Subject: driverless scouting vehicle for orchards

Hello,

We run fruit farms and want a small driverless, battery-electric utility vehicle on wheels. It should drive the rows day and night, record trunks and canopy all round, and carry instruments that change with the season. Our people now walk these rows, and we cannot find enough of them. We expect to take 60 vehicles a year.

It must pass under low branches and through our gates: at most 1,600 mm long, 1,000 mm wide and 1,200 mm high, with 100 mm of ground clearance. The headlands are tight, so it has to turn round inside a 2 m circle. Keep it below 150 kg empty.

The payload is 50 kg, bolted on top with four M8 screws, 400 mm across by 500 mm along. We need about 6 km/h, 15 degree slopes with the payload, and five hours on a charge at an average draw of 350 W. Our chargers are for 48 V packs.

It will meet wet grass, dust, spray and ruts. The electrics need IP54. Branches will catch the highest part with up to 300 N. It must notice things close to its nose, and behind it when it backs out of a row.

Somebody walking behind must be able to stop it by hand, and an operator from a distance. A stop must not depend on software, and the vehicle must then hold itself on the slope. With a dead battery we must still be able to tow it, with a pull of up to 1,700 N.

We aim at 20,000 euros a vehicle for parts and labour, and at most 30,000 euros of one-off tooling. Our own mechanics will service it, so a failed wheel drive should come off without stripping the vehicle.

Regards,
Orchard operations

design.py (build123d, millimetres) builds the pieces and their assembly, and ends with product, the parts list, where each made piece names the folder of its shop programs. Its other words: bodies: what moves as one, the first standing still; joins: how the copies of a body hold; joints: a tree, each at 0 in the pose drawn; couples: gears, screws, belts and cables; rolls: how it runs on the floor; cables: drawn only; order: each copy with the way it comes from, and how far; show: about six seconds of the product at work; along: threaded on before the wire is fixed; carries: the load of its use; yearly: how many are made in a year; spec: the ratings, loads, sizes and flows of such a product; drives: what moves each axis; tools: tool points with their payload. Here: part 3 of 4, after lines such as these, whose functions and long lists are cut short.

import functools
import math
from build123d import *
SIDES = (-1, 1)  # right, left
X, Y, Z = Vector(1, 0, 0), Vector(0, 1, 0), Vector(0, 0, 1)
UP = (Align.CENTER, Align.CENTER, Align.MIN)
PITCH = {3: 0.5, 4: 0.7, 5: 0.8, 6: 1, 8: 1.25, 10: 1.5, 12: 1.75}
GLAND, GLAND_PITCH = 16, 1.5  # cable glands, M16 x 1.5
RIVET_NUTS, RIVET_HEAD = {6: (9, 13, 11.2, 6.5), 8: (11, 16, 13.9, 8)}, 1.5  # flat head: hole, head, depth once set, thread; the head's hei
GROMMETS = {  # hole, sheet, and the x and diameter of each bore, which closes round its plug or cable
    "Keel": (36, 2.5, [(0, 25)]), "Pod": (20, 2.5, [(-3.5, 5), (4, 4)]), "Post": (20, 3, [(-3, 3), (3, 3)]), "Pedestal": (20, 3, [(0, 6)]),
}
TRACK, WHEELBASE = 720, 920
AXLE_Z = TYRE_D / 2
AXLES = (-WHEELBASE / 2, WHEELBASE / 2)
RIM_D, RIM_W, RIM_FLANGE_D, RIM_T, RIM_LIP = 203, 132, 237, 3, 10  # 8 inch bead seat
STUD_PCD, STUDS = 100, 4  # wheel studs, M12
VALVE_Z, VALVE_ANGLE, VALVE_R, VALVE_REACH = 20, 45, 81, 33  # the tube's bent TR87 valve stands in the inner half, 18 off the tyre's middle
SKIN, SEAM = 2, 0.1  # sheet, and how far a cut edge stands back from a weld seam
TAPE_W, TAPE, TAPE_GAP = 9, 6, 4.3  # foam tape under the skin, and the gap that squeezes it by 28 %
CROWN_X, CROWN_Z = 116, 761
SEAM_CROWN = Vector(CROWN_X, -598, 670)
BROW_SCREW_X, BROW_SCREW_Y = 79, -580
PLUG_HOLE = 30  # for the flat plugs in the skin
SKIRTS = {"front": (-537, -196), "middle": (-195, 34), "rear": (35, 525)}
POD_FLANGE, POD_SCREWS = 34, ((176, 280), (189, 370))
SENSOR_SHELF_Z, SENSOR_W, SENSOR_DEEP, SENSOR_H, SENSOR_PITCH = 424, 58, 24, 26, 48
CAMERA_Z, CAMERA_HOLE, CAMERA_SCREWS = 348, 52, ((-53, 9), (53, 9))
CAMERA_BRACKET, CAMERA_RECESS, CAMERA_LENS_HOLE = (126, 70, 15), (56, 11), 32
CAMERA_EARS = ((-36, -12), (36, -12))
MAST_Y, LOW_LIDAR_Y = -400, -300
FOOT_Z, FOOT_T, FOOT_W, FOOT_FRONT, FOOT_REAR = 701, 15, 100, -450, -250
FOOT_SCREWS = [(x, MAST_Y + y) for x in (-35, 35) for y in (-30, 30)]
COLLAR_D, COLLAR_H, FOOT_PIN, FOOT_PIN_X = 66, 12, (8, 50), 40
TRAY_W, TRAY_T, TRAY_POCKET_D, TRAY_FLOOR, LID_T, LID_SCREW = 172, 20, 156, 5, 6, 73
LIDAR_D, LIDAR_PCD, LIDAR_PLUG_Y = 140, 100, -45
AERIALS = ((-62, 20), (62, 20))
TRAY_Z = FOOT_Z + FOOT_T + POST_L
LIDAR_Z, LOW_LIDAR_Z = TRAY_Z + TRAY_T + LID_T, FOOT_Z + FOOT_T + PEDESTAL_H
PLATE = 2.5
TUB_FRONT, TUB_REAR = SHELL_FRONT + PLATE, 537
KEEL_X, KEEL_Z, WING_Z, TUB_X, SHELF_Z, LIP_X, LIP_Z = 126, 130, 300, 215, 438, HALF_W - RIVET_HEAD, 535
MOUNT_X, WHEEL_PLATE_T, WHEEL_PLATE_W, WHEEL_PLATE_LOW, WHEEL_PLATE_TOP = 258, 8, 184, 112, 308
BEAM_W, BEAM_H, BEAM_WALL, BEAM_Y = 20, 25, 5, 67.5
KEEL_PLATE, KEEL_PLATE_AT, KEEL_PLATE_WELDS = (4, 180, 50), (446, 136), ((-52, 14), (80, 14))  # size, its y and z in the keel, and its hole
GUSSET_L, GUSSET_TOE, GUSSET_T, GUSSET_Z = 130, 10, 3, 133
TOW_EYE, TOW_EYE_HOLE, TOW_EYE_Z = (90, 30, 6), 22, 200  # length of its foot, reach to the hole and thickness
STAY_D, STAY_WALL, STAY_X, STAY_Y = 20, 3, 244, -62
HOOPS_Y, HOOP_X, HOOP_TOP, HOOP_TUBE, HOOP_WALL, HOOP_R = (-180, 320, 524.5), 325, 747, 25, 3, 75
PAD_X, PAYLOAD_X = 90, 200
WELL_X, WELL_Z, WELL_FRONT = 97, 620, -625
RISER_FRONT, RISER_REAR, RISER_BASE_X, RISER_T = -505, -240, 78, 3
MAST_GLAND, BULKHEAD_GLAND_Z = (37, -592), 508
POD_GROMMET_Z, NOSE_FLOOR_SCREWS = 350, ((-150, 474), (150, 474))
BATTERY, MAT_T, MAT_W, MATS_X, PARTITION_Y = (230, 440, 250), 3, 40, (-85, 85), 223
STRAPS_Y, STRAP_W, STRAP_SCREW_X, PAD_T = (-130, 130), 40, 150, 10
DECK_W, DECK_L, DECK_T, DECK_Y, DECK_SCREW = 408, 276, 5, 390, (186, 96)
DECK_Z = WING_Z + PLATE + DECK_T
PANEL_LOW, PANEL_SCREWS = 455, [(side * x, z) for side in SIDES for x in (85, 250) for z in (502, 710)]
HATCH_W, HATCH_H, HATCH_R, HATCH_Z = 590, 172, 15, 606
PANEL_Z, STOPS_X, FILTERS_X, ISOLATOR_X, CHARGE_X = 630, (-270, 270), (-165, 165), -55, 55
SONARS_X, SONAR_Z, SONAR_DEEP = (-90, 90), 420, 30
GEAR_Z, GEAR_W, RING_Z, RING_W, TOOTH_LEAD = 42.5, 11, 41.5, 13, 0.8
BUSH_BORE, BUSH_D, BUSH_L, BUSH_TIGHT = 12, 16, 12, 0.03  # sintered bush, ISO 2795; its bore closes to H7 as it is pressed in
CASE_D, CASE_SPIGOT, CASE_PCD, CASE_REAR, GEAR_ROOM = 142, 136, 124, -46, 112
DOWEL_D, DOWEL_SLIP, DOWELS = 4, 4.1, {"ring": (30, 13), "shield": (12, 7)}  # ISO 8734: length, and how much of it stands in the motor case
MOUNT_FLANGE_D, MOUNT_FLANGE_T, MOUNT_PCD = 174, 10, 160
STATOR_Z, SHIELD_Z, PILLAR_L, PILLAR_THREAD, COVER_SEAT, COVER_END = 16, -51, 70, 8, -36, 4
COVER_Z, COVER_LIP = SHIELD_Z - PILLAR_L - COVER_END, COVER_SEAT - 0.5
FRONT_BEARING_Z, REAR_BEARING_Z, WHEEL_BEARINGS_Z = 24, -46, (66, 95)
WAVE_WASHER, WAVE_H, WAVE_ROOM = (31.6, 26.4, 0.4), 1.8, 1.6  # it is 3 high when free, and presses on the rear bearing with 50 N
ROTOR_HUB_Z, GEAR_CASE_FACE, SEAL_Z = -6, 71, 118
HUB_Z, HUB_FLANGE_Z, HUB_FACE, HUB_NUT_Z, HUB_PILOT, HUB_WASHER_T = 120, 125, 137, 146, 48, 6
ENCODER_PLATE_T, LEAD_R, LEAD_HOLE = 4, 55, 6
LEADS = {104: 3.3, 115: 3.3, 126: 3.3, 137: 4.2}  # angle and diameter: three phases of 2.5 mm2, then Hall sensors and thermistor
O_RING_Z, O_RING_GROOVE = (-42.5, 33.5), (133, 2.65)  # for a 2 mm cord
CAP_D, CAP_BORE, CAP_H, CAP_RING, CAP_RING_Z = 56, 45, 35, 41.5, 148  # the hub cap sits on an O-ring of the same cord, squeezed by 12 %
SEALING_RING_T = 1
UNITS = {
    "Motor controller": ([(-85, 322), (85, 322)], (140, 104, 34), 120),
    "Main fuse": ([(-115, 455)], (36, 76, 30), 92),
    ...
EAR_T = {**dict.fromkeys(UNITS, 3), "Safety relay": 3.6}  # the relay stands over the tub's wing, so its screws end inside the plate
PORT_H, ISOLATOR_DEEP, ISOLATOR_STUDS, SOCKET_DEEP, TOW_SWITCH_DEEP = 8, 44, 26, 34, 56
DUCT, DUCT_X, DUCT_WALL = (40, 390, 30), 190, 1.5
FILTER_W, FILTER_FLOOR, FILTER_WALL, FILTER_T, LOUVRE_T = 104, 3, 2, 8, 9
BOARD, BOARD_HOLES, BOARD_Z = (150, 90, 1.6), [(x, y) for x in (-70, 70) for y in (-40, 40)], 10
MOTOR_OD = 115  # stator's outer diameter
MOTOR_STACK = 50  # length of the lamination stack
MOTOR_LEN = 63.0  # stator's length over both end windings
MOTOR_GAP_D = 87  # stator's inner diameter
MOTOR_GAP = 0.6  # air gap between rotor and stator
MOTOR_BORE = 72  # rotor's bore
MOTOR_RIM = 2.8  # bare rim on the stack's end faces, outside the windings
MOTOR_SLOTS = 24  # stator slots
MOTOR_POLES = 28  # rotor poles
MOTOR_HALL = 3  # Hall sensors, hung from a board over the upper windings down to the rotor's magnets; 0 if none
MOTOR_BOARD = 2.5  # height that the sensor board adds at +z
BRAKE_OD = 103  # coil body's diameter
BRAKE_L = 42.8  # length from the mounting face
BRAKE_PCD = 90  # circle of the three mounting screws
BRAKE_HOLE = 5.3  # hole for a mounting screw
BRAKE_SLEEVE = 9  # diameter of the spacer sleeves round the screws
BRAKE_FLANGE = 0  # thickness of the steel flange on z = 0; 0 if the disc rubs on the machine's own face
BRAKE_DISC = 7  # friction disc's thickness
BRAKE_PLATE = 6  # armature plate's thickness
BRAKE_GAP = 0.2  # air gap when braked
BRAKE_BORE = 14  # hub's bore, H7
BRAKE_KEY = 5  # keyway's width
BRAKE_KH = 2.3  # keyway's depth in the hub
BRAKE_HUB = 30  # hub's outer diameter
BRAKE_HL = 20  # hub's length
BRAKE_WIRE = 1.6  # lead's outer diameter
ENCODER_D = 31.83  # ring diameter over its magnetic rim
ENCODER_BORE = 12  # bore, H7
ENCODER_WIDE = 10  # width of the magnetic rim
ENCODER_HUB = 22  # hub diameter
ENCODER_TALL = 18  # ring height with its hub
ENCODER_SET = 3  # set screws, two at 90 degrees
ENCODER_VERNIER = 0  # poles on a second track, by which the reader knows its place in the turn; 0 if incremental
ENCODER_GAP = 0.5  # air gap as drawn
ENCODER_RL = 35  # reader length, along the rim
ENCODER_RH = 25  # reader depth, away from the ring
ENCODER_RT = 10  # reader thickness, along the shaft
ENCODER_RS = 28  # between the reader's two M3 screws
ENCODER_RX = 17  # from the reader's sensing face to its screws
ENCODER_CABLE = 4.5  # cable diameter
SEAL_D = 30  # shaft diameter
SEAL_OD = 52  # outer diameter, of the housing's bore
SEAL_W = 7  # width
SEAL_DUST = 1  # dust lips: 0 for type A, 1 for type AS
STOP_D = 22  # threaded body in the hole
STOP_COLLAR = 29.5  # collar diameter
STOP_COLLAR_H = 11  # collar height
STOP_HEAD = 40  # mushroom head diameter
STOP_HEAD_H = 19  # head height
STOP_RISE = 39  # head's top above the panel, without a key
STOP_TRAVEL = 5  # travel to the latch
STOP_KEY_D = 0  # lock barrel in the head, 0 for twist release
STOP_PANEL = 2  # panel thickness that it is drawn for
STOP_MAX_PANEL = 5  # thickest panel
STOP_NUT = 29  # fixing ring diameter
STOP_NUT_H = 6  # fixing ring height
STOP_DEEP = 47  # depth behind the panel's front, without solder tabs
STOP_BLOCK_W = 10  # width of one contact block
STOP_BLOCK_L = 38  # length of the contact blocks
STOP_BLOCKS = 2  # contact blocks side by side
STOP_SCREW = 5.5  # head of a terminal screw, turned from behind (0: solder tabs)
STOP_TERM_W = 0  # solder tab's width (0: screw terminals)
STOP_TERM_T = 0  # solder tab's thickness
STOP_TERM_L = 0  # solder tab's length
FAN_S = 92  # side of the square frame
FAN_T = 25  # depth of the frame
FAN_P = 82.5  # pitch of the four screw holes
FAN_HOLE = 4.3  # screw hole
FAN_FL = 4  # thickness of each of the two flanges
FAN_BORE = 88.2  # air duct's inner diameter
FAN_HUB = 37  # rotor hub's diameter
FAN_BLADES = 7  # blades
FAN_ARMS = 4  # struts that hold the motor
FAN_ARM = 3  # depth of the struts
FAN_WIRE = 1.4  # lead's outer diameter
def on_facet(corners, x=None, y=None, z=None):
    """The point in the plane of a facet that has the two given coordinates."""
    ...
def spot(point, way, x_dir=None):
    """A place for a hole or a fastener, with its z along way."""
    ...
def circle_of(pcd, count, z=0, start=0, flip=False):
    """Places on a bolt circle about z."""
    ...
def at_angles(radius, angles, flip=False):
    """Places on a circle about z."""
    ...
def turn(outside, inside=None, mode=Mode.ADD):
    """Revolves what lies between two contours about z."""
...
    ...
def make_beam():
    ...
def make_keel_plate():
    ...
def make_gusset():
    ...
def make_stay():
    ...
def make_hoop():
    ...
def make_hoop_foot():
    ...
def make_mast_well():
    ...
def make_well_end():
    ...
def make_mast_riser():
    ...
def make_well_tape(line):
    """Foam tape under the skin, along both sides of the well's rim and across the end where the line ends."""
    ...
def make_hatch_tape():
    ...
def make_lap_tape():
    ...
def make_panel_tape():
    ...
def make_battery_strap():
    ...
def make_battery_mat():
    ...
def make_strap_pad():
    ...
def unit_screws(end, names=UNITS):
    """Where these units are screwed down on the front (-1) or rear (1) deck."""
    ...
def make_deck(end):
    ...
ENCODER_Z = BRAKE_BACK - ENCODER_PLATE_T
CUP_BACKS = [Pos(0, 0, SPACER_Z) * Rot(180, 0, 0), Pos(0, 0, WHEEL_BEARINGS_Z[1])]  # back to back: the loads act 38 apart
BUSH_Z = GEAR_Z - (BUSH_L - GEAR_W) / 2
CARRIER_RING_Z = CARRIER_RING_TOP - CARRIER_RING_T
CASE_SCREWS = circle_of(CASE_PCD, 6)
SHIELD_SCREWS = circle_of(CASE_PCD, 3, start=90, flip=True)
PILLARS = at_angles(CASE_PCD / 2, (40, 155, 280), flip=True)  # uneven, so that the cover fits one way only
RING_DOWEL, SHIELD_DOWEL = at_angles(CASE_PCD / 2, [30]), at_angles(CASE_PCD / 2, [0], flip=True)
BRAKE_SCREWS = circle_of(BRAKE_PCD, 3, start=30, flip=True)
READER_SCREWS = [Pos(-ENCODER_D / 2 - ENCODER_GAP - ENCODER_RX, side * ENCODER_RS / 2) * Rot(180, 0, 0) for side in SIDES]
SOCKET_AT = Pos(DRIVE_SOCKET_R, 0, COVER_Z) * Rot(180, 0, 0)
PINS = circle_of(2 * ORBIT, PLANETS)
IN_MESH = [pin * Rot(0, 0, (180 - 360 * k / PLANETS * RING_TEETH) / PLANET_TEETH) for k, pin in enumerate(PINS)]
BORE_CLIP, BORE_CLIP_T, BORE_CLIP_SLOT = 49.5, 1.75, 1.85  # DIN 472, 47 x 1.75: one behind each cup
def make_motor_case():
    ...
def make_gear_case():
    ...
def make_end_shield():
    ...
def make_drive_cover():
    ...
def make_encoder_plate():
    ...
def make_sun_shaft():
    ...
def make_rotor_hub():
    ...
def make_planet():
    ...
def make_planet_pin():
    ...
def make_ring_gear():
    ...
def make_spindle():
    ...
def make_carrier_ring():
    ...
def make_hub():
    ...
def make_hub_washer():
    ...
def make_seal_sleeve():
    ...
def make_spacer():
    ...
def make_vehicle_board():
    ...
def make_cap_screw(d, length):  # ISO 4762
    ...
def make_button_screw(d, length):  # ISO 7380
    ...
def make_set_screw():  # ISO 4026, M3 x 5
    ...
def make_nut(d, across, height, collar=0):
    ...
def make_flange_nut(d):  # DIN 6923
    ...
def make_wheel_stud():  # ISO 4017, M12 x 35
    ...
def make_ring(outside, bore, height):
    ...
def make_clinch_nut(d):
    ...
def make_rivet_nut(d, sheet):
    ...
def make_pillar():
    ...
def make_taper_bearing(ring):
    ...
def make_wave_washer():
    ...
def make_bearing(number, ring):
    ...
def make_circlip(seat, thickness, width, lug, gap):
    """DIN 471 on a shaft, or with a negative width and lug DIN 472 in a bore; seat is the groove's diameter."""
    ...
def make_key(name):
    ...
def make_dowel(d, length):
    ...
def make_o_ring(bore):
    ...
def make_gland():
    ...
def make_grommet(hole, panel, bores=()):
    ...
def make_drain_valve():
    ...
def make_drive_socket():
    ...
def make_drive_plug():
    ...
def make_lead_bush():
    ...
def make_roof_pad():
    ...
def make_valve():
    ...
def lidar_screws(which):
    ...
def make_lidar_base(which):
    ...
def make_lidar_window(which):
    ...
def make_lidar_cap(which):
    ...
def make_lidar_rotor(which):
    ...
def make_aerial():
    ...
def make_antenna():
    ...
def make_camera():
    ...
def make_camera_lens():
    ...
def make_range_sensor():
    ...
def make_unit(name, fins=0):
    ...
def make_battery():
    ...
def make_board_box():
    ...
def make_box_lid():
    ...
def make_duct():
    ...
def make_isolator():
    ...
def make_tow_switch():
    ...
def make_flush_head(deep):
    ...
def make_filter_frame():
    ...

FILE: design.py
def make_filter_mat():
    with BuildPart() as mat:
        with BuildSketch(Plane.XY.offset(FILTER_FLOOR)) as outline:
            Rectangle(FILTER_W - 2 * FILTER_WALL, FILTER_W - 2 * FILTER_WALL)
            chamfer(outline.vertices(), 24)
        extrude(amount=FILTER_T)
    return mat.part


def make_filter_louvre():
    seat, outside = FILTER_FLOOR + FILTER_T, FILTER_W + 2 * FILTER_WALL
    with BuildPart() as slots:  # they fall outward, so rain runs off
        with Locations(*[Pos(0, 9 * k, seat + LOUVRE_T / 2) * Rot(45, 0, 0) for k in range(-4, 5)]):
            Box(FILTER_W, 4.8, 3 * LOUVRE_T)
        Cylinder(FAN_BORE / 2, seat + LOUVRE_T, align=UP, mode=Mode.INTERSECT)
    with BuildPart() as louvre:  # it clips onto the frame, so the mat is changed from outside without a tool
        with BuildSketch(Plane.XY.offset(seat - 6)):
            RectangleRounded(outside, outside, 8)
        extrude(amount=LOUVRE_T + 6)
        with BuildSketch():
            RectangleRounded(FILTER_W, FILTER_W, 6)
        extrude(amount=seat, mode=Mode.SUBTRACT)
        add(slots.part, mode=Mode.SUBTRACT)
    return louvre.part


def make_panel_socket():
    with BuildPart() as socket:
        turn([(20, -SOCKET_DEEP), (20, -16), (22, -16), (22, 0), (34, 0), (34, 4), (28, 4), (28, 16), (25, 18)])
    return socket.part


def make_motor_stack():
    with BuildPart() as stack:
        with Locations((0, 0, MOTOR_STACK / 2)):
            Cylinder(MOTOR_OD / 2, MOTOR_STACK)
            Cylinder(MOTOR_GAP_D / 2, MOTOR_STACK, mode=Mode.SUBTRACT)
        with Locations((0, 0, MOTOR_STACK / 2)):
            with PolarLocations(MOTOR_GAP_D / 2, MOTOR_SLOTS):
                Box(2.4, 1.2, MOTOR_STACK, mode=Mode.SUBTRACT)  # slot mouths between the teeth
    return stack.part


def make_motor_windings():
    tall = (MOTOR_LEN - MOTOR_STACK) / 2
    outer, inner = MOTOR_OD / 2 - MOTOR_RIM, MOTOR_GAP_D / 2 + 1.3
    with BuildPart() as windings:
        for z in (-tall / 2, MOTOR_STACK + tall / 2):
            with Locations((0, 0, z)):
                Cylinder(outer, tall)
                Cylinder(inner, tall, mode=Mode.SUBTRACT)
        ends = windings.edges().filter_by(GeomType.CIRCLE).group_by(Axis.Z)
        chamfer(ends[0] + ends[-1], tall * 0.3)
        for z in (-tall, MOTOR_STACK + tall):
            with Locations((0, 0, z)):
                with PolarLocations((outer + inner) / 2, MOTOR_SLOTS):
                    Box(outer - inner + 2, 0.5 + MOTOR_OD / 150, tall * 1.5, mode=Mode.SUBTRACT)  # between the coils
    return windings.part


def make_motor_rotor():
    outer = MOTOR_GAP_D / 2 - MOTOR_GAP
    with BuildPart() as rotor:
        with Locations((0, 0, MOTOR_STACK / 2)):
            Cylinder(outer, MOTOR_STACK + 4)  # the magnets stand 2 mm out at each end
            Cylinder(MOTOR_BORE / 2, MOTOR_STACK + 4, mode=Mode.SUBTRACT)
            with PolarLocations(outer, MOTOR_POLES):
                Box((outer - MOTOR_BORE / 2) * 1.1, 0.5, MOTOR_STACK + 4, mode=Mode.SUBTRACT)  # between the magnets
    return rotor.part


def make_motor_hall_board():
    top = (MOTOR_LEN + MOTOR_STACK) / 2
    mid = (MOTOR_OD / 2 - MOTOR_RIM + MOTOR_GAP_D / 2 + 1.3) / 2
    with BuildPart() as leads:
        if MOTOR_HALL:
            with BuildPart(mode=Mode.ADD):
                with Locations((0, 0, top + 0.6)):
                    Cylinder(mid + 2, 1.2)
                    Cylinder(MOTOR_GAP_D / 2 + 0.4, 1.2, mode=Mode.SUBTRACT)
                    Box(MOTOR_OD, MOTOR_OD, 9, align=(Align.MAX, Align.CENTER, Align.CENTER), mode=Mode.SUBTRACT)
                for k in (-1, 0, 1):  # the sensors reach down beside the magnets' ends, 120 electrical degrees apart
                    with Locations(Location((0, 0, 0), (0, 0, k * 240 / MOTOR_POLES)) * Location((MOTOR_GAP_D / 2 + 0.65, 0, MOTOR_STACK + 0.2))):
                        Box(1, 2.8, top + 0.8 - MOTOR_STACK, align=(Align.CENTER, Align.CENTER, Align.MIN))
                with Locations((mid, 0, top)):
                    Box(LEAD_R + 2 - mid, 6, MOTOR_BOARD, align=(Align.MIN, Align.CENTER, Align.MIN))  # header for the sensor lead
    return leads.part


def brake_screw_bars(d, low, high):
    """Upright round bars where the three screws pass."""
    with BuildPart() as bars:
        with Locations(*[(BRAKE_PCD / 2 * math.cos(math.radians(a)), BRAKE_PCD / 2 * math.sin(math.radians(a)), (low + high) / 2) for a in (90, 210, 330)]):
            Cylinder(d / 2, high - low)
    return bars.part


def make_brake_body():
    low = BRAKE_FLANGE + BRAKE_DISC + BRAKE_PLATE + BRAKE_GAP
    with BuildPart() as body:
        with Locations((0, 0, (low + BRAKE_L) / 2)):
            Cylinder(BRAKE_OD / 2, BRAKE_L - low)
        chamfer(body.edges().group_by(Axis.Z)[-1], 0.01 * BRAKE_OD)
        with Locations((0, 0, BRAKE_L)):
            Cylinder(BRAKE_PCD * 0.36, 1.6, mode=Mode.SUBTRACT)  # shallow recess on the back
        add(brake_screw_bars(BRAKE_SLEEVE, 0, low + 1))
        if BRAKE_FLANGE:
            with Locations((0, 0, BRAKE_FLANGE / 2)):
                Cylinder(BRAKE_OD / 2, BRAKE_FLANGE)
        with Locations((0, 0, BRAKE_L / 2)):
            Cylinder(BRAKE_HUB / 2 + 0.5, BRAKE_L, mode=Mode.SUBTRACT)
        add(brake_screw_bars(BRAKE_HOLE, 0, BRAKE_L), mode=Mode.SUBTRACT)
        with Locations((0, -BRAKE_OD / 2, low + 0.3 * (BRAKE_L - low))):
            Box(2 * BRAKE_WIRE + 1, 6, BRAKE_WIRE + 1, mode=Mode.SUBTRACT)  # where the leads come out
    return body.part


def make_brake_plate():
    low = BRAKE_FLANGE + BRAKE_DISC
    with BuildPart() as plate:
        with Locations((0, 0, low + BRAKE_PLATE / 2)):
            Cylinder(BRAKE_OD / 2 - 0.5, BRAKE_PLATE)
            Cylinder(BRAKE_HUB / 2 + 0.5, BRAKE_PLATE, mode=Mode.SUBTRACT)
        add(brake_screw_bars(BRAKE_SLEEVE + 0.4, low, low + BRAKE_PLATE), mode=Mode.SUBTRACT)  # it slides on the sleeves
    return plate.part


def make_brake_rotor():
    with BuildPart() as rotor:
        with Locations((0, 0, BRAKE_FLANGE + BRAKE_DISC / 2)):
            Cylinder((BRAKE_PCD - BRAKE_SLEEVE) / 2 - 1, BRAKE_DISC)
        with Locations((0, 0, BRAKE_FLANGE + BRAKE_HL / 2)):
            Cylinder(BRAKE_HUB / 2, BRAKE_HL)
            Cylinder(BRAKE_BORE / 2, BRAKE_HL, mode=Mode.SUBTRACT)
            Box(BRAKE_KEY, BRAKE_BORE / 2 + BRAKE_KH, BRAKE_HL, align=(Align.CENTER, Align.MIN, Align.CENTER), mode=Mode.SUBTRACT)
    return rotor.part

def make_encoder_reader():
    face = ENCODER_D / 2 + ENCODER_GAP
    with BuildPart() as reader:
        with Locations((face, 0, 0)):
            Box(ENCODER_RH, ENCODER_RL, ENCODER_RT, align=(Align.MIN, Align.CENTER, Align.MIN))
        fillet(reader.edges().filter_by(Axis.Z), 1.5)
        chamfer(reader.faces().sort_by(Axis.Z)[-1].edges(), 0.5)
        for wide, deep in ((3.4, ENCODER_RT), (5.8, 3.2)):  # slots for M3 socket heads, to set the air gap
            with BuildSketch(Plane.XY.offset(ENCODER_RT)):
                with Locations((face + ENCODER_RX, -ENCODER_RS / 2), (face + ENCODER_RX, ENCODER_RS / 2)):
                    SlotCenterToCenter(2, wide)
            extrude(amount=-deep, mode=Mode.SUBTRACT)
        with Locations(Location((face + ENCODER_RH, 0, ENCODER_RT / 2), (0, 90, 0))):
            Cylinder(ENCODER_CABLE / 2 + 1.2, 4, align=(Align.CENTER, Align.CENTER, Align.MIN))  # the cable's sleeve
        with Locations((face + 4, 0, ENCODER_RT)):
            Cylinder(1, 0.6, mode=Mode.SUBTRACT)  # marks the sensing point
    return reader.part


def make_encoder_ring():
    up = (Align.CENTER, Align.CENTER, Align.MIN)
    with BuildPart() as ring:
        Cylinder(ENCODER_D / 2, ENCODER_WIDE, align=up)
        for z in (0, ENCODER_WIDE - 0.4):  # the edges of the magnetic rim, 1.5 mm thick
            with BuildSketch(Plane.XY.offset(z)):
                Circle(ENCODER_D / 2 - 1.5)
                Circle(ENCODER_D / 2 - 1.8, mode=Mode.SUBTRACT)
            extrude(amount=0.4, mode=Mode.SUBTRACT)
        if ENCODER_VERNIER:
            with BuildSketch(Plane.XY.offset(ENCODER_WIDE / 2 - 0.15)):  # parts the two tracks
                Circle(ENCODER_D / 2 + 1)
                Circle(ENCODER_D / 2 - 0.2, mode=Mode.SUBTRACT)
            extrude(amount=0.3, mode=Mode.SUBTRACT)
        Cylinder(ENCODER_HUB / 2, ENCODER_TALL, align=up)
        chamfer(ring.edges().group_by(Axis.Z)[-1], 0.5)
        Cylinder(ENCODER_BORE / 2, ENCODER_TALL, align=up, mode=Mode.SUBTRACT)
        for turn in (0, 90):
            with Locations(Location((0, 0, ENCODER_WIDE + 4), (-turn, 90 - turn, 0))):
                Cylinder(ENCODER_SET / 2, ENCODER_HUB, align=up, mode=Mode.SUBTRACT)
    return ring.part


def make_shaft_seal():
    r, h, w = SEAL_D / 2, (SEAL_OD - SEAL_D) / 2, SEAL_W  # h is the room between shaft and housing
    ring = [(0.93, 0), (1, 0.1), (1, 0.9), (0.93, 1), (0.76, 1), (0.72, 0.95), (0.72, 0.28)]
    # the lip touches the shaft at 0.72 of the width: steep (45 deg) on the oil side, shallow (25 deg) on the air side
    lip = [(0.3, 0.28), (0.25, 0.42), (0.3, 0.56), (0.3, 0.76), (0.36, 0.8), (0.36, 0.88), (0.3, 0.95), (0.23, 0.95), (0, 0.72), (0.205, 0.28), (0.22, 0)]
    with BuildPart() as seal:
        with BuildSketch(Plane.XZ):
            with BuildLine():
                Polyline(*[(r + a * h, b * w) for a, b in ring], *[(r + a * w, b * w) for a, b in lip], close=True)
            make_face()
            with Locations((r + 0.34 * w, 0.66 * w)):
                Circle(0.07 * w)  # the garter spring, in its groove, a little to the air side of the edge
            if SEAL_DUST:
                with BuildLine():
                    Polyline(*[(r + a * w, b * w) for a, b in [(0.25, 0.02), (0.25, 0.2), (0, 0.1), (0, 0.04)]], close=True)
                make_face()
        revolve(axis=Axis.Z)
    return seal.part


def make_stop_body():
    with BuildPart() as body:
        Cylinder(STOP_COLLAR / 2, STOP_COLLAR_H, align=(Align.CENTER, Align.CENTER, Align.MIN))
        fillet(body.edges().group_by(Axis.Z)[-1], 1.2)
        Cylinder(STOP_D / 2, STOP_MAX_PANEL + STOP_NUT_H + 2, rotation=(180, 0, 0), align=(Align.CENTER, Align.CENTER, Align.MIN))
        with Locations((0, 0, STOP_COLLAR_H)):
            Cylinder(0.41 * STOP_D + 0.15, 2 * STOP_TRAVEL + 2, mode=Mode.SUBTRACT)  # the head's stem slides here
    return body.part


def make_stop_head():
    with BuildPart() as head:
        with Locations((0, 0, STOP_RISE - STOP_HEAD_H / 2)):
            Cylinder(STOP_HEAD / 2, STOP_HEAD_H)
        fillet(head.edges().group_by(Axis.Z)[-1], 0.5 * STOP_HEAD_H)
        fillet(head.edges().group_by(Axis.Z)[0], 1.5)
        with Locations((0, 0, STOP_COLLAR_H - 0.8)):
            Cylinder(0.41 * STOP_D, STOP_RISE - STOP_COLLAR_H - 2, align=(Align.CENTER, Align.CENTER, Align.MIN))
        if STOP_KEY_D:
            with Locations((0, 0, STOP_RISE - 1)):
                Cylinder(STOP_KEY_D / 2, 5, align=(Align.CENTER, Align.CENTER, Align.MIN))
            with Locations((0, 0, STOP_RISE + 4)):
                Box(2, 0.55 * STOP_KEY_D, 6, mode=Mode.SUBTRACT)  # keyway
        else:
            with BuildSketch(Plane.XY.offset(STOP_RISE)):  # arrows that show the way to turn
                for a in (0, 120, 240):
                    SlotArc(CenterArc((0, 0), 0.19 * STOP_HEAD, a, 60), 0.035 * STOP_HEAD)
                    with Locations(Location((0.19 * STOP_HEAD * math.cos(math.radians(a)), 0.19 * STOP_HEAD * math.sin(math.radians(a)), 0), (0, 0, a + 30))):
                        RegularPolygon(0.07 * STOP_HEAD, 3)
            extrude(amount=-0.7, mode=Mode.SUBTRACT)
    return head.part


def make_stop_nut():
    with BuildPart() as nut:
        with Locations((0, 0, -STOP_PANEL - STOP_NUT_H / 2)):
            Cylinder(STOP_NUT / 2, STOP_NUT_H)
            with PolarLocations(STOP_NUT / 2, 12):
                Cylinder(0.05 * STOP_NUT, STOP_NUT_H, mode=Mode.SUBTRACT)
            Cylinder(STOP_D / 2, STOP_NUT_H, mode=Mode.SUBTRACT)
    return nut.part


def make_stop_contacts():
    top = -STOP_MAX_PANEL - STOP_NUT_H - 2
    with BuildPart() as contacts:
        with Locations((0, 0, top - 3)):
            Box(STOP_COLLAR, STOP_COLLAR, 6)  # coupling on the body's end
        fillet(contacts.edges().filter_by(Axis.Z), 2)
        with Locations((0, 0, (top - 6 - STOP_DEEP) / 2)):
            with GridLocations(STOP_BLOCK_W, 0, STOP_BLOCKS, 1):
                Box(STOP_BLOCK_W - 0.3, STOP_BLOCK_L, STOP_DEEP + top - 6)
        if STOP_SCREW:
            with GridLocations(STOP_BLOCK_W, STOP_BLOCK_L, STOP_BLOCKS, 2):
                with Locations((0, 0, 8 - STOP_DEEP)):
                    Box(4.5, 12, 4.5, mode=Mode.SUBTRACT)  # the wire goes in at the block's end
            with GridLocations(STOP_BLOCK_W, STOP_BLOCK_L - 10, STOP_BLOCKS, 2):
                with Locations((0, 0, -STOP_DEEP)):
                    Cylinder(STOP_SCREW / 2 + 0.5, 6, mode=Mode.SUBTRACT)
                with Locations((0, 0, 2.2 - STOP_DEEP)):
                    Cylinder(STOP_SCREW / 2, 2.4)  # terminal screw, sunk
                with Locations((0, 0, 1 - STOP_DEEP)):
                    Box(STOP_SCREW, 1, 1.6, mode=Mode.SUBTRACT)
        else:
            with Locations((0, 0, -STOP_DEEP - STOP_TERM_L / 2)):
                with GridLocations(STOP_BLOCK_W, STOP_BLOCK_L - 1.6 * STOP_TERM_W, STOP_BLOCKS, 2):
                    Box(STOP_TERM_W, STOP_TERM_T, STOP_TERM_L)
    return contacts.part


def make_fan_frame():
    with BuildPart() as frame:
        with BuildSketch(Plane.XY, Plane.XY.offset(FAN_T - FAN_FL)):
            RectangleRounded(FAN_S, FAN_S, (FAN_S - FAN_P) * 0.42)
        extrude(amount=FAN_FL)
        with Locations((0, 0, FAN_T / 2)):
            Cylinder(FAN_S / 2 - 0.2, FAN_T)
            Cylinder(FAN_BORE / 2, FAN_T, mode=Mode.SUBTRACT)
        with Locations((0, 0, FAN_ARM / 2)):
            Cylinder(FAN_HUB / 2, FAN_ARM)  # motor's base, with the circuit board inside
        reach = (FAN_BORE + 1 - FAN_HUB) / 2 + 1
        for k in range(FAN_ARMS):
            with Locations(Location((0, 0, 0), (0, 0, 360 / FAN_ARMS * k - 90)) * Location((FAN_HUB / 2 - 1 + reach / 2, 0, FAN_ARM / 2))):
                Box(reach, 2 * FAN_WIRE + 1.4, FAN_ARM)
        with Locations(*[(x, y, FAN_T / 2) for x in (-FAN_P / 2, FAN_P / 2) for y in (-FAN_P / 2, FAN_P / 2)]):
            Cylinder(FAN_HOLE / 2, FAN_T, mode=Mode.SUBTRACT)
        with Locations((0, -FAN_HUB / 2 + 1 - FAN_S / 2, FAN_WIRE / 2)):
            Box(2 * FAN_WIRE + 0.1, FAN_S, FAN_WIRE + 0.1, mode=Mode.SUBTRACT)  # the leads' channel, out through the flange
    return frame.part


def make_fan_rotor():
    low, high = FAN_ARM + 0.4, FAN_T - 0.5
    tall, tip = high - low - 0.8, FAN_BORE / 2 - 0.012 * FAN_S - 0.1
    with BuildPart() as blade:
        for r, lean in ((FAN_HUB / 2 - 0.6, 48), (tip + 2, 28)):
            c, s = math.cos(math.radians(lean)), math.sin(math.radians(lean))
            half = tall / s / 2 * 0.94
            with BuildSketch(Plane((r, 0, (low + high) / 2), (0, c, s), (1, 0, 0))):
                with BuildLine():
                    ThreePointArc((-half, 0), (0, half * 0.14 + 0.5 + FAN_S / 150), (half, 0))
                    ThreePointArc((half, 0), (0, half * 0.14), (-half, 0))
                make_face()
        loft()
        with Locations((0, 0, (low + high) / 2)):
            Cylinder(tip, high - low, mode=Mode.INTERSECT)
    with BuildPart() as rotor:
        with Locations((0, 0, (low + high) / 2)):
            Cylinder(FAN_HUB / 2, high - low)
        fillet(rotor.edges().group_by(Axis.Z)[-1], FAN_HUB * 0.04)
        for k in range(FAN_BLADES):
            add(blade.part.rotate(Axis.Z, 360 / FAN_BLADES * k))
    return rotor.part


# ---------------------------------------------------------------- places

FLIP = Rot(180, 0, 0)
MAST, LOW_MAST = Pos(0, MAST_Y), Pos(0, LOW_LIDAR_Y)
BOX = Pos(*UNITS["Board box"][0][0], DECK_Z)
FAN_AT = FILTERS[0] * Pos(0, 0, -SKIN - FAN_T)  # it blows inward, so the tub stands under filtered air
# The stator is bonded in a fixture that takes its angle from the shield dowel, so that its leads stand over their holes in the shield.
# The controller learns the Hall sensors' offset at the first start
STATOR_AT = Rot(0, 0, max(LEADS)) * FLIP
SKIRT_FIXINGS = [p for side in SIDES for p in (*skirt_screws(side), *under_screws(side))]
SHELL_FIXINGS = [p for side in SIDES for p in shell_screws(side)]
SKIN_SCREWS = SKIRT_FIXINGS + SHELL_FIXINGS
PANEL_FIXINGS = [spot((x, PANEL_Y, z), Y) for x, z in PANEL_SCREWS]
FRONT_FIXINGS = [spot((x, TUB_FRONT, z), Y) for x, z in [*((side * x, z) for side in SIDES for x, z in POD_SCREWS), *NOSE_FLOOR_SCREWS]]
WING_FIXINGS = [Pos(x, y, WING_Z + PLATE) for x, y in STRAP_SCREWS + DECK_SCREWS]
FOOT_FIXINGS = [Pos(x, y, FOOT_Z) for x, y in FOOT_SCREWS]
BROW_FIXINGS, NOSE_FIXINGS = [brow_screw(side) for side in SIDES], [nose_screw(side) for side in SIDES]
RING_SCREWS = [spot(way * ENCODER_HUB / 2 + Z * (ENCODER_WIDE + 4), way) for way in (X, Y)]
SHELL_TAPE = [(SEAM_CROWN.Y + 1, on_facet(BROW_MIDDLE, x=0, y=SEAM_CROWN.Y + 1).Z), WELL_LINE[2], (WELL_REAR + (PLATE + TAPE_W) / 2, CROWN_Z)]
NOSE_TAPE = [(y, on_facet(NOSE_TOP, x=0, y=y).Z) for y in (SEAM_CROWN.Y - 1, WELL_FRONT - 5)]
CHEEK_FIXINGS = [p for side in SIDES for p in cheek_screws(side)]


def rise(places, z, flip=False):
    """The places moved along their own z, and turned over if asked."""
    return [p * Pos(0, 0, z) * Rot(180 * flip, 0, 0) for p in places]


def in_drives(z=0, *places):
    """The same places in each of the four drives, z along the axle."""
    return [drive * Pos(0, 0, z) * p for drive in DRIVES for p in places or [Pos()]]


def on_deck(name):
    return [Pos(x, y, DECK_Z) for x, y in UNITS[name][0]]


def at(places, piece):
    return [place * piece for place in places]


CLINCH_M6 = [
    *rise(SKIRT_FIXINGS + WING_FIXINGS, -PLATE, True),
    *rise(FOOT_FIXINGS, -RISER_T, True),
    *rise(in_drives(0, *MOUNT_SCREWS), -WHEEL_PLATE_T, True),
    *rise(FRONT_FIXINGS, -PLATE - SKIN, True),
    *rise(BROW_FIXINGS, -SKIN, True),
]
PANEL_NUTS = [panel_spot(ISOLATOR_X), TOW_SWITCH, *rise([panel_spot(CHARGE_X), TOW_SOCKET, RESET], -SKIN, True), *rise(SONARS, -PLATE, True)]

if __name__ == "__main__":
    assembly = Compound(children=[
        Pos() * make_belly_pan(),  # Belly pan-1
        Pos() * make_tub_side(-1),  # Tub side right-1
        Pos() * make_tub_side(1),  # Tub side left-1
        Pos() * make_front_bulkhead(),  # Front bulkhead-1
        Pos() * make_rear_bulkhead(),  # Rear bulkhead-1
        *at([spot((0, end * PARTITION_Y, KEEL_Z + PLATE), Y * end, X * -end) for end in SIDES], make_partition()),  # Partition
        *at([Pos(side * (KEEL_X - PLATE - KEEL_PLATE[0] / 2), end * KEEL_PLATE_AT[0], KEEL_PLATE_AT[1]) * Rot(0, 0, 180 * (end < 0)) for end in SIDES for side in SIDES], make_keel_plate()),  # Keel plate
        *at([Pos(side * (KEEL_X + BEAM_L / 2), y + way * BEAM_Y, KEEL_Z + 1 + BEAM_H / 2) for y in AXLES for side in SIDES for way in SIDES], make_beam()),  # Cross beam
        *at([spot((side * KEEL_X, end * (AXLES[1] - BEAM_Y - BEAM_W / 2), GUSSET_Z + GUSSET_T / 2), Z * -side * end, X * side) for end in SIDES for side in SIDES], make_gusset()),  # Gusset
        *at([spot((side * KEEL_X, TUB_REAR + PLATE, TOW_EYE_Z), X * -side, Z * side) for side in SIDES], make_tow_eye()),  # Tow eye
        *at(DRIVES, make_wheel_plate()),  # Wheel plate
        *at([Pos(side * (MOUNT_X + TUB_X) / 2, y, WHEEL_PLATE_TOP) * Rot(0, 0, 180 * (side < 0)) for y in AXLES for side in SIDES], make_ledge()),  # Ledge
        *at([Pos(side * STAY_X, y + STAY_Y, STAY_Z) * Rot(0, 0, 180 * (side < 0)) for y in AXLES for side in SIDES], make_stay()),  # Stay
        *at([Pos(0, y, HOOP_Z) for y in HOOPS_Y], make_hoop()),  # Hoop
        *at(HOOP_FEET, make_hoop_foot()),  # Hoop foot
        Pos() * make_baffle(),  # Baffle-1
        Pos() * make_mast_well(),  # Mast well-1
        Pos() * make_well_end(),  # Well end-1
        Pos() * make_mast_riser(),  # Mast riser-1
        *at(CLINCH_M6, make_clinch_nut(6)),  # Clinch nut M6
        *at(rise(NOSE_FIXINGS, -PLATE, True), make_clinch_nut(5)),  # Clinch nut M5
        *at(rise(CHEEK_FIXINGS + SENSOR_SCREWS, -SKIN, True), make_clinch_nut(3)),  # Clinch nut M3
        *at(rise(SHELL_FIXINGS + PANEL_FIXINGS, -RIVET_HEAD), make_rivet_nut(6, PLATE)),  # Rivet nut M6
        *at([Pos(0, y, HOOP_Z) * p for y in HOOPS_Y[:2] for p in PAYLOAD_NUTS], make_rivet_nut(8, HOOP_WALL)),  # Rivet nut M8
        *at(KEEL_GROMMETS, make_grommet(*GROMMETS["Keel"])),  # Keel grommet
        POD_GROMMET * make_grommet(*GROMMETS["Pod"]),  # Pod grommet-1
        RISER_GROMMETS[0] * make_grommet(*GROMMETS["Post"]),  # Post grommet-1
        RISER_GROMMETS[1] * make_grommet(*GROMMETS["Pedestal"]),  # Pedestal grommet-1
        *at(DRAINS, make_drain_valve()),  # Drain valve
        Pos() * make_baffle_seal(-1),  # Baffle seal right-1
        Pos() * make_baffle_seal(1),  # Baffle seal left-1
        *at([spot((side * LIP_X, (TUB_FRONT + TUB_REAR + PLATE) / 2, LIP_Z - TAPE_W / 2), X * side, Z) for side in SIDES], make_lap_tape()),  # Lap tape
        spot((0, TUB_REAR + PLATE, HATCH_Z), Y, X) * make_panel_tape(),  # Panel tape-1
        *at([Pos(side * PAD_X, y, HOOP_TOP) * FLIP for y in HOOPS_Y for side in SIDES], make_roof_pad()),  # Roof pad

        *at(DRIVES, make_motor_case()),  # Motor case
        *at(in_drives(STATOR_Z, STATOR_AT), make_motor_stack()),  # Motor stator
        *at(in_drives(STATOR_Z, STATOR_AT), make_motor_windings()),  # Motor windings
        *at(in_drives(STATOR_Z, STATOR_AT), make_motor_hall_board()),  # Motor Hall board
        *at(in_drives(STATOR_Z, FLIP), make_motor_rotor()),  # Motor rotor
        *at(DRIVES, make_rotor_hub()),  # Rotor hub
        *at(DRIVES, make_sun_shaft()),  # Sun shaft
        *at(in_drives(0, key_place("rotor")), make_key("rotor")),  # Rotor key
        *at(in_drives(ROTOR_HUB_Z - 1.2), make_circlip(19, 1.2, 2.6, 4, 3.6)),  # Rotor circlip
        *at(in_drives(FRONT_BEARING_Z), make_bearing(6804, "inner")),  # Front bearing inner
        *at(in_drives(FRONT_BEARING_Z), make_bearing(6804, "outer")),  # Front bearing outer
        *at(in_drives(REAR_BEARING_Z), make_bearing(6002, "inner")),  # Rear bearing inner
        *at(in_drives(REAR_BEARING_Z), make_bearing(6002, "outer")),  # Rear bearing outer
        *at(in_drives(REAR_BEARING_Z - WAVE_ROOM), make_wave_washer()),  # Wave washer
        *at(in_drives(CASE_REAR + DOWELS["shield"][1], *SHIELD_DOWEL), make_dowel(DOWEL_D, DOWELS["shield"][0])),  # Shield dowel
        *at(DRIVES, make_end_shield()),  # End shield
        *at(in_drives(SHIELD_Z, *at_angles(LEAD_R, LEADS)), make_lead_bush()),  # Lead bush
        *at(in_drives(SHIELD_Z, *SHIELD_SCREWS), make_cap_screw(4, 16)),  # Shield screw
        *at(in_drives(SHIELD_Z, FLIP), make_brake_body()),  # Brake body
        *at(in_drives(SHIELD_Z, FLIP), make_brake_plate()),  # Brake armature
        *at(in_drives(SHIELD_Z, Rot(0, 0, 90) * FLIP), make_brake_rotor()),  # Brake disc
        *at(in_drives(0, key_place("brake")), make_key("brake")),  # Brake key
        *at(in_drives(SHIELD_Z - BRAKE_HL - 1), make_circlip(13.4, 1, 2.1, 3.5, 2.6)),  # Brake circlip
        *at(in_drives(ENCODER_Z), make_encoder_plate()),  # Encoder plate
        *at(in_drives(ENCODER_Z, *BRAKE_SCREWS), make_cap_screw(5, 55)),  # Brake screw
        *at(in_drives(ENCODER_Z, Rot(0, 180, 0)), make_encoder_reader()),  # Encoder reader
        *at(in_drives(ENCODER_Z, FLIP), make_encoder_ring()),  # Encoder ring
        *at(in_drives(ENCODER_Z, *(FLIP * place for place in RING_SCREWS)), make_set_screw()),  # Encoder set screw
        *at(in_drives(ENCODER_Z - ENCODER_RT + 3.2, *READER_SCREWS), make_cap_screw(3, 10)),  # Reader screw
        *at(in_drives(O_RING_GROOVE[1] / 2, *(Pos(0, 0, z) for z in O_RING_Z)), make_o_ring(O_RING_GROOVE[0])),  # O-ring
        *at(in_drives(SHIELD_Z, *PILLARS), make_pillar()),  # Cover pillar
        *at(DRIVES, make_drive_cover()),  # Drive cover
        *at(in_drives(COVER_Z, *PILLARS), make_ring(8, 4.2, SEALING_RING_T)),  # Sealing ring M4
        *at(in_drives(COVER_Z - SEALING_RING_T, *PILLARS), make_button_screw(4, 12)),  # Tie screw
        *at(in_drives(0, SOCKET_AT), make_drive_socket()),  # Drive socket
        *at(in_drives(0, SOCKET_AT), make_drive_plug()),  # Drive plug
        *at([MAST * Pos(0, LIDAR_PLUG_Y, TRAY_Z) * FLIP, Pos(*MAST_GLAND, WELL_Z + PLATE), BULKHEAD_GLAND], make_gland()),  # Gland
        *at(rise([Pos(*MAST_GLAND, WELL_Z + PLATE), BULKHEAD_GLAND], -PLATE, True), make_nut(GLAND, 19, 2.8)),  # Gland nut
        *at(DRIVES, make_ring_gear()),  # Ring gear
        *at(in_drives(RING_Z - DOWELS["ring"][1], *RING_DOWEL), make_dowel(DOWEL_D, DOWELS["ring"][0])),  # Ring dowel
        *at(in_drives(GEAR_Z, *IN_MESH), make_planet()),  # Planet
        *at(in_drives(BUSH_Z, *PINS), make_ring(BUSH_D + BUSH_TIGHT, BUSH_BORE + BUSH_TIGHT, BUSH_L)),  # Planet bush
        *at(in_drives(0, *PINS), make_planet_pin()),  # Planet pin
        *at(in_drives(CARRIER_RING_Z), make_carrier_ring()),  # Carrier ring
        *at(DRIVES, make_spindle()),  # Spindle
        *at(DRIVES, make_gear_case()),  # Gear case
        *at(in_drives(0, *CUP_BACKS), make_taper_bearing("inner")),  # Wheel bearing inner
        *at(in_drives(0, *CUP_BACKS), make_taper_bearing("outer")),  # Wheel bearing outer
        *at(DRIVES, make_spacer()),  # Inner spacer
        *at(in_drives(0, *rise(CUP_BACKS, -BORE_CLIP_T)), make_circlip(BORE_CLIP, BORE_CLIP_T, -4.4, -6.4, 7)),  # Bore circlip
        *at(in_drives(SEAL_Z, FLIP), make_shaft_seal()),  # Shaft seal
        *at(DRIVES, make_seal_sleeve()),  # Seal sleeve
        *at(in_drives(0, key_place("hub")), make_key("hub")),  # Hub key
        *at(DRIVES, make_hub()),  # Hub
        *at(in_drives(HUB_FLANGE_Z, *circle_of(STUD_PCD, STUDS, flip=True)), make_wheel_stud()),  # Wheel stud
        *at(in_drives(HUB_NUT_Z), make_hub_washer()),  # Hub washer
        *at(in_drives(HUB_NUT_Z + HUB_WASHER_T), make_nut(16, 24, 14.8, 4.8)),  # Hub nut
        *at(in_drives(CAP_RING_Z + O_RING_GROOVE[1] / 2), make_o_ring(CAP_RING)),  # Cap O-ring
        *at(in_drives(GEAR_CASE_FACE, *CASE_SCREWS), make_ring(9, 5.2, SEALING_RING_T)),  # Sealing ring M5
        *at(in_drives(GEAR_CASE_FACE + SEALING_RING_T, *CASE_SCREWS), make_cap_screw(5, 40)),  # Case screw
        *at(in_drives(MOUNT_FLANGE_T, *MOUNT_SCREWS) + rise(FOOT_FIXINGS, FOOT_T), make_cap_screw(6, 25)),  # Mount screw

        *at([spot((side * TRACK / 2, y, AXLE_Z), -X, Z) for y in AXLES for side in SIDES], make_tyre()),  # Tyre
        *at(in_drives(HUB_FACE + RIM_T, Rot(0, 0, VALVE_ANGLE) * FLIP), make_rim("inner")),  # Inner rim
        *at(in_drives(HUB_FACE + RIM_T, Rot(0, 0, VALVE_ANGLE)), make_rim("outer")),  # Outer rim
        *at(in_drives(HUB_FACE + RIM_T - VALVE_Z, Rot(0, 0, VALVE_ANGLE)), make_valve()),  # Tyre valve
        *at(in_drives(HUB_FACE + 2 * RIM_T, *RIM_SCREWS), make_cap_screw(8, 16)),  # Rim screw
        *at(in_drives(HUB_FACE, *rise(RIM_SCREWS, 0, True)), make_flange_nut(8)),  # Rim nut
        *at(in_drives(HUB_FACE + 2 * RIM_T, *circle_of(STUD_PCD, STUDS)), make_flange_nut(12)),  # Wheel nut
        *at(in_drives(HUB_FACE + 2 * RIM_T), make_hub_cap()),  # Hub cap

        *at([Pos(x, 0, KEEL_Z + PLATE) for x in MATS_X], make_battery_mat()),  # Battery mat
        Pos(0, 0, BATTERY_Z) * make_battery(),  # Battery-1
        *at([Pos(0, y) for y in STRAPS_Y], make_battery_strap()),  # Battery strap
        *at([Pos(0, y, STRAP_Z) for y in STRAPS_Y], make_strap_pad()),  # Strap pad
        *at([Pos(side * DUCT_X, 0, WING_Z + PLATE) for side in SIDES], make_duct()),  # Cable duct
        Pos(0, -DECK_Y, DECK_Z) * make_deck(-1),  # Computer deck-1
        Pos(0, DECK_Y, DECK_Z) * make_deck(1),  # Cooling plate-1
        *at(rise(WING_FIXINGS[:4], SKIN) + rise(WING_FIXINGS[4:], DECK_T) + FRONT_FIXINGS, make_cap_screw(6, 12)),  # Tub screw
        *at(on_deck("Motor controller"), make_unit("Motor controller", 7)),  # Motor controller
        *at(on_deck("Main fuse"), make_unit("Main fuse")),  # Main fuse
        *at(on_deck("Contactor"), make_unit("Contactor")),  # Contactor
        *at(on_deck("Branch fuse"), make_unit("Branch fuse")),  # Branch fuse
        *at(on_deck("Converter 24 V"), make_unit("Converter 24 V")),  # Converter 24 V
        *at(on_deck("Converter 12 V"), make_unit("Converter 12 V", 5)),  # Converter 12 V
        *at(on_deck("Safety relay"), make_unit("Safety relay")),  # Safety relay
        *at(on_deck("Computer"), make_unit("Computer", 10)),  # Computer
        *at(on_deck("Network switch"), make_unit("Network switch")),  # Network switch
        *at(on_deck("Navigation unit"), make_unit("Navigation unit")),  # Navigation unit
        *at(on_deck("Safety radio"), make_unit("Safety radio")),  # Safety radio
        BOX * make_board_box(),  # Board box-1
        BOX * make_box_lid(),  # Board box lid-1
        BOX * Pos(0, 0, BOARD_Z) * make_vehicle_board(),  # Vehicle board-1
        *at([BOX * Pos(x, y, BOARD_Z + BOARD[2]) for x, y in BOARD_HOLES], make_cap_screw(3, 8)),  # Board screw
        *at([Pos(x, y, DECK_Z + EAR_T[name]) for end in SIDES for name in UNITS for x, y in unit_screws(end, [name])], make_cap_screw(4, 8)),  # Unit screw

        Pos() * make_pod_face(),  # Pod face-1
        VISOR * make_camera_visor(),  # Camera visor-1
        Pos() * make_pod_cheek(-1),  # Pod cheek right-1
        Pos() * make_pod_cheek(1),  # Pod cheek left-1
        Pos() * make_pod_chin(),  # Pod chin-1
        Pos() * make_pod_brim(),  # Pod brim-1
        Pos() * make_pod_band(),  # Pod band-1
        Pos() * make_sensor_shelf(),  # Sensor shelf-1
        *at(rise(WINDOWS, 0, True), make_pane()),  # Sensor window
        *at(SENSORS, make_range_sensor()),  # Range sensor
        *at(rise(SENSOR_SCREWS, SENSOR_H), make_cap_screw(3, 30)),  # Sensor screw
        CAMERA * make_camera_bracket(),  # Camera bracket-1
        CAMERA * Pos(0, 0, -CAMERA_BRACKET[2]) * make_camera(),  # Camera-1
        CAMERA * Pos(0, 0, -CAMERA_BRACKET[2]) * make_camera_lens(),  # Camera lens-1
        *at([CAMERA * Pos(*p, -CAMERA_BRACKET[2] - 4) * FLIP for p in CAMERA_EARS], make_cap_screw(4, 12)),  # Camera screw
        *at([CAMERA * Pos(*p, SKIN) for p in CAMERA_SCREWS], make_button_screw(5, 12)),  # Face screw

        Pos() * make_nose_band(),  # Nose band-1
        Pos() * make_nose_top(),  # Nose top-1
        Pos() * make_nose_floor(),  # Nose floor-1
        *at([Pos(-2 * BROW_SCREW_X, 0), Pos()], make_nose_tab()),  # Nose tab
        Pos() * make_cheek_tab(-1),  # Cheek tab right-1
        Pos() * make_cheek_tab(1),  # Cheek tab left-1
        Pos() * make_well_tape(NOSE_TAPE),  # Nose tape-1
        *at(rise(NOSE_FIXINGS, SKIN), make_button_screw(5, 10)),  # Nose screw
        Pos() * make_hood(),  # Hood-1

        Pos() * make_brow(-1),  # Brow right-1
        Pos() * make_brow(1),  # Brow left-1
        Pos() * make_well_tape(SHELL_TAPE),  # Well tape-1
        Pos() * make_hatch_tape(),  # Hatch tape-1
        *at(rise([*ROOF_PLUGS, BROW_PLUG], SKIN / 2), make_grommet(PLUG_HOLE, SKIN)),  # Skin plug
        *at(rise(SKIN_SCREWS + PANEL_FIXINGS + BROW_FIXINGS, SKIN), make_button_screw(6, 16)),  # Skin screw
        *at(rise(CHEEK_FIXINGS, SKIN), make_button_screw(3, 8)),  # Cheek screw
        ANTENNA * Pos(0, 0, SKIN) * make_antenna(),  # Satellite antenna-1
        ANTENNA * FLIP * make_nut(12, 15, 2.5),  # Antenna nut-1
        Pos() * make_skirt("front", -1),  # Front skirt right-1
        Pos() * make_skirt("front", 1),  # Front skirt left-1
        Pos() * make_skirt("middle", -1),  # Middle skirt right-1
        Pos() * make_skirt("middle", 1),  # Middle skirt left-1
        *at([Pos(0, sum(SKIRTS["rear"])) * Rot(0, 0, 180), Pos()], make_skirt("rear", 1)),  # Rear skirt
        Pos() * make_rear_panel(),  # Rear panel-1
        *at([panel_spot(x) for x in STOPS_X], make_stop_body()),  # Stop button body
        *at([panel_spot(x) for x in STOPS_X], make_stop_head()),  # Stop button head
        *at([panel_spot(x) for x in STOPS_X], make_stop_nut()),  # Stop button nut
        *at([panel_spot(x) for x in STOPS_X], make_stop_contacts()),  # Stop button contacts
        panel_spot(ISOLATOR_X) * make_isolator(),  # Isolator-1
        panel_spot(CHARGE_X) * make_panel_socket(),  # Charge socket-1
        TOW_SWITCH * make_tow_switch(),  # Brake release switch-1
        TOW_SOCKET * make_panel_socket(),  # Brake release socket-1
        RESET * make_flush_head(STOP_DEEP),  # Reset button-1
        *at(SONARS, make_flush_head(SONAR_DEEP)),  # Rear sensor
        *at(PANEL_NUTS, make_nut(22, 26, 2.5)),  # Panel nut
        FAN_AT * make_fan_frame(),  # Fan frame-1
        FAN_AT * make_fan_rotor(),  # Fan rotor-1
        *at(FILTERS, make_filter_frame()),  # Filter frame
        *at(FILTERS, make_filter_mat()),  # Air filter
        *at(FILTERS, make_filter_louvre()),  # Filter louvre
        *at(rise(FAN_SCREWS, FILTER_FLOOR), make_button_screw(4, 16)),  # Fan screw
        *at(rise(FAN_SCREWS[:4], -SKIN - FAN_FL, True) + rise(FAN_SCREWS[4:], -SKIN, True), make_nut(4, 7, 3.2, 1.8)),  # Fan nut

        MAST * Pos(0, 0, FOOT_Z) * make_mast_foot(),  # Mast foot-1
        MAST * Pos(0, 0, FOOT_Z + FOOT_T) * make_mast_post(),  # Mast post-1
        *at([MAST * Pos(0, 0, z) for z in (FOOT_Z + FOOT_T, TRAY_Z - COLLAR_H)], make_post_collar()),  # Post collar
        MAST * Pos(FOOT_PIN_X, 0, FOOT_Z) * make_dowel(*FOOT_PIN),  # Foot pin-1
        *at([MAST * p for p in rise(POST_SCREWS, FOOT_Z + COUNTERBORE, True)], make_cap_screw(5, 20)),  # Post screw
        MAST * Pos(0, 0, TRAY_Z) * make_lidar_tray(),  # Lidar tray-1
        *at([MAST * p for p in rise(POST_SCREWS, TRAY_Z + TRAY_FLOOR) + rise(LIDAR_SCREWS, TRAY_Z + TRAY_T, True)], make_cap_screw(5, 16)),  # Tray screw
        *at([MAST * Pos(*p, TRAY_Z) for p in AERIALS], make_aerial()),  # Radio aerial
        *at([MAST * Pos(*p, TRAY_Z + TRAY_FLOOR) for p in AERIALS], make_nut(8, 13, 4)),  # Aerial nut
        MAST * Pos(0, 0, TRAY_Z + TRAY_T) * make_lidar_plate(),  # Lidar plate-1
        *at([MAST * p for p in rise(LID_SCREWS, LIDAR_Z)], make_cap_screw(6, 35)),  # Plate screw
        *at([MAST * p for p in rise(LID_SCREWS, TRAY_Z, True)], make_nut(6, 10, 5.2, 1.8)),  # Plate nut
        MAST * Pos(0, 0, LIDAR_Z) * make_lidar_base("upper"),  # Upper lidar base-1
        MAST * Pos(0, 0, LIDAR_Z) * make_lidar_window("upper"),  # Upper lidar window-1
        MAST * Pos(0, 0, LIDAR_Z) * make_lidar_cap("upper"),  # Upper lidar cap-1
        MAST * Pos(0, 0, LIDAR_Z) * make_lidar_rotor("upper"),  # Upper lidar rotor-1
        LOW_MAST * Pos(0, 0, FOOT_Z + FOOT_T) * make_pedestal(),  # Lidar pedestal-1
        *at([LOW_MAST * p for p in rise(PEDESTAL_SCREWS, FOOT_Z + COUNTERBORE, True)], make_cap_screw(5, 60)),  # Pedestal screw
        LOW_MAST * Pos(0, 0, LOW_LIDAR_Z) * make_lidar_base("lower"),  # Lower lidar base-1
        LOW_MAST * Pos(0, 0, LOW_LIDAR_Z) * make_lidar_window("lower"),  # Lower lidar window-1
        LOW_MAST * Pos(0, 0, LOW_LIDAR_Z) * make_lidar_cap("lower"),  # Lower lidar cap-1
        LOW_MAST * Pos(0, 0, LOW_LIDAR_Z) * make_lidar_rotor("lower"),  # Lower lidar rotor-1
    ])


# ---------------------------------------------------------------- the product

SHEET, BAR, TUBE = "aluminium 5052-H32", "aluminium 6061-T6", "aluminium 6063-T6"
WHITE, SLATE, GREY, SMOKE, CHARCOAL, BLACK = "#e8e6e0 paint", "#545a68 paint", "#6d6b68 paint", "#4a4846 paint", "#2b2b2d paint", "#18181a paint"
SILVER, ANODISED, DARK_SCREW = "#c4c5c6 paint", "#1d1d20 anodised aluminium", "black zinc flake"
WHEELS = ["front right", "front left", "rear right", "rear left"]


def made(material, finish, *names):
    return {name: {"folder": name.lower().replace(" ", "_"), "material": material, "finish": finish} for name in names}


def bought(name, material=None, finish=None, grams=None, **more):
    return {key: value for key, value in dict(bought=name, material=material, finish=finish, grams=grams, **more).items() if value is not None}


def thread(d, start, end, male=False, pitch=None):
    return {"male": male, "d": d, "pitch": pitch or PITCH[d], "from": list(start), "to": list(end)}


def lidar(which, name, grams):
    holes = [thread(5, p.position, p.position + Z * 11.5) for p in lidar_screws(which)]
    title = which.title() + " lidar"
    return {
        f"{title} base": bought(name, "aluminium", "#b9b8b2 paint", grams[0], threads=holes),
        f"{title} window": bought(name, "PC", "#0b2a30 plastic", grams[1]),
        f"{title} cap": bought(name, "aluminium", "#b9b8b2 paint", grams[2]),
        f"{title} rotor": bought(name, "aluminium", "black plastic", grams[3]),
    }


def some(name, first, last=None):
    return [f"{name}-{k}" for k in range(first, (last or first) + 1)]


def of(k, *names, count=1):
    """The copies of these pieces in drive k."""
    return [copy for name in names for copy in some(name, k * count + 1, k * count + count)]


def put(copies, way=None, travel=None, **more):
    step = {"put": [copies] if isinstance(copies, str) else copies, **more}
    return step if way is None else {**step, "from": list(way), "travel": travel}


def group(name, *steps):
    return {"group": name, "steps": list(steps)}


def each_way(name, places, travel, first=1, only=None):
    """One step for each direction that these fasteners come from."""
    ways = {}
    for k, place in enumerate(places, first):
        if only is None or k in only:
            ways.setdefault(tuple(round(c, 4) for c in Plane(place).z_dir), []).append(f"{name}-{k}")
    return [put(copies, way, travel) for way, copies in ways.items()]


def tub_side(place):
    return "Tub side left-1" if place.position.X > 0 else "Tub side right-1"


CLINCH_HOSTS = [
    *map(tub_side, SKIRT_FIXINGS + WING_FIXINGS), *["Mast riser-1"] * len(FOOT_FIXINGS),
    *[plate for plate in some("Wheel plate", 1, 4) for _ in MOUNT_SCREWS], *["Pod cheek right-1"] * 2, *["Pod cheek left-1"] * 2, *["Nose floor-1"] * 2,
    *some("Nose tab", 1, 2),
]
RIVET_HOSTS = [*map(tub_side, SHELL_FIXINGS), *["Rear bulkhead-1"] * len(PANEL_FIXINGS)]


def clinched(host, way, travel, *more):
    """A sheet gets its self-clinching nuts under the press, and is then put in."""
    nuts = [k for k, sheet in enumerate(CLINCH_HOSTS, 1) if sheet == host]
    return [group(host.lower(), put(host), *each_way("Clinch nut M6", CLINCH_M6, 8, only=nuts), *more), put(f"@{host.lower()}", way, travel)]
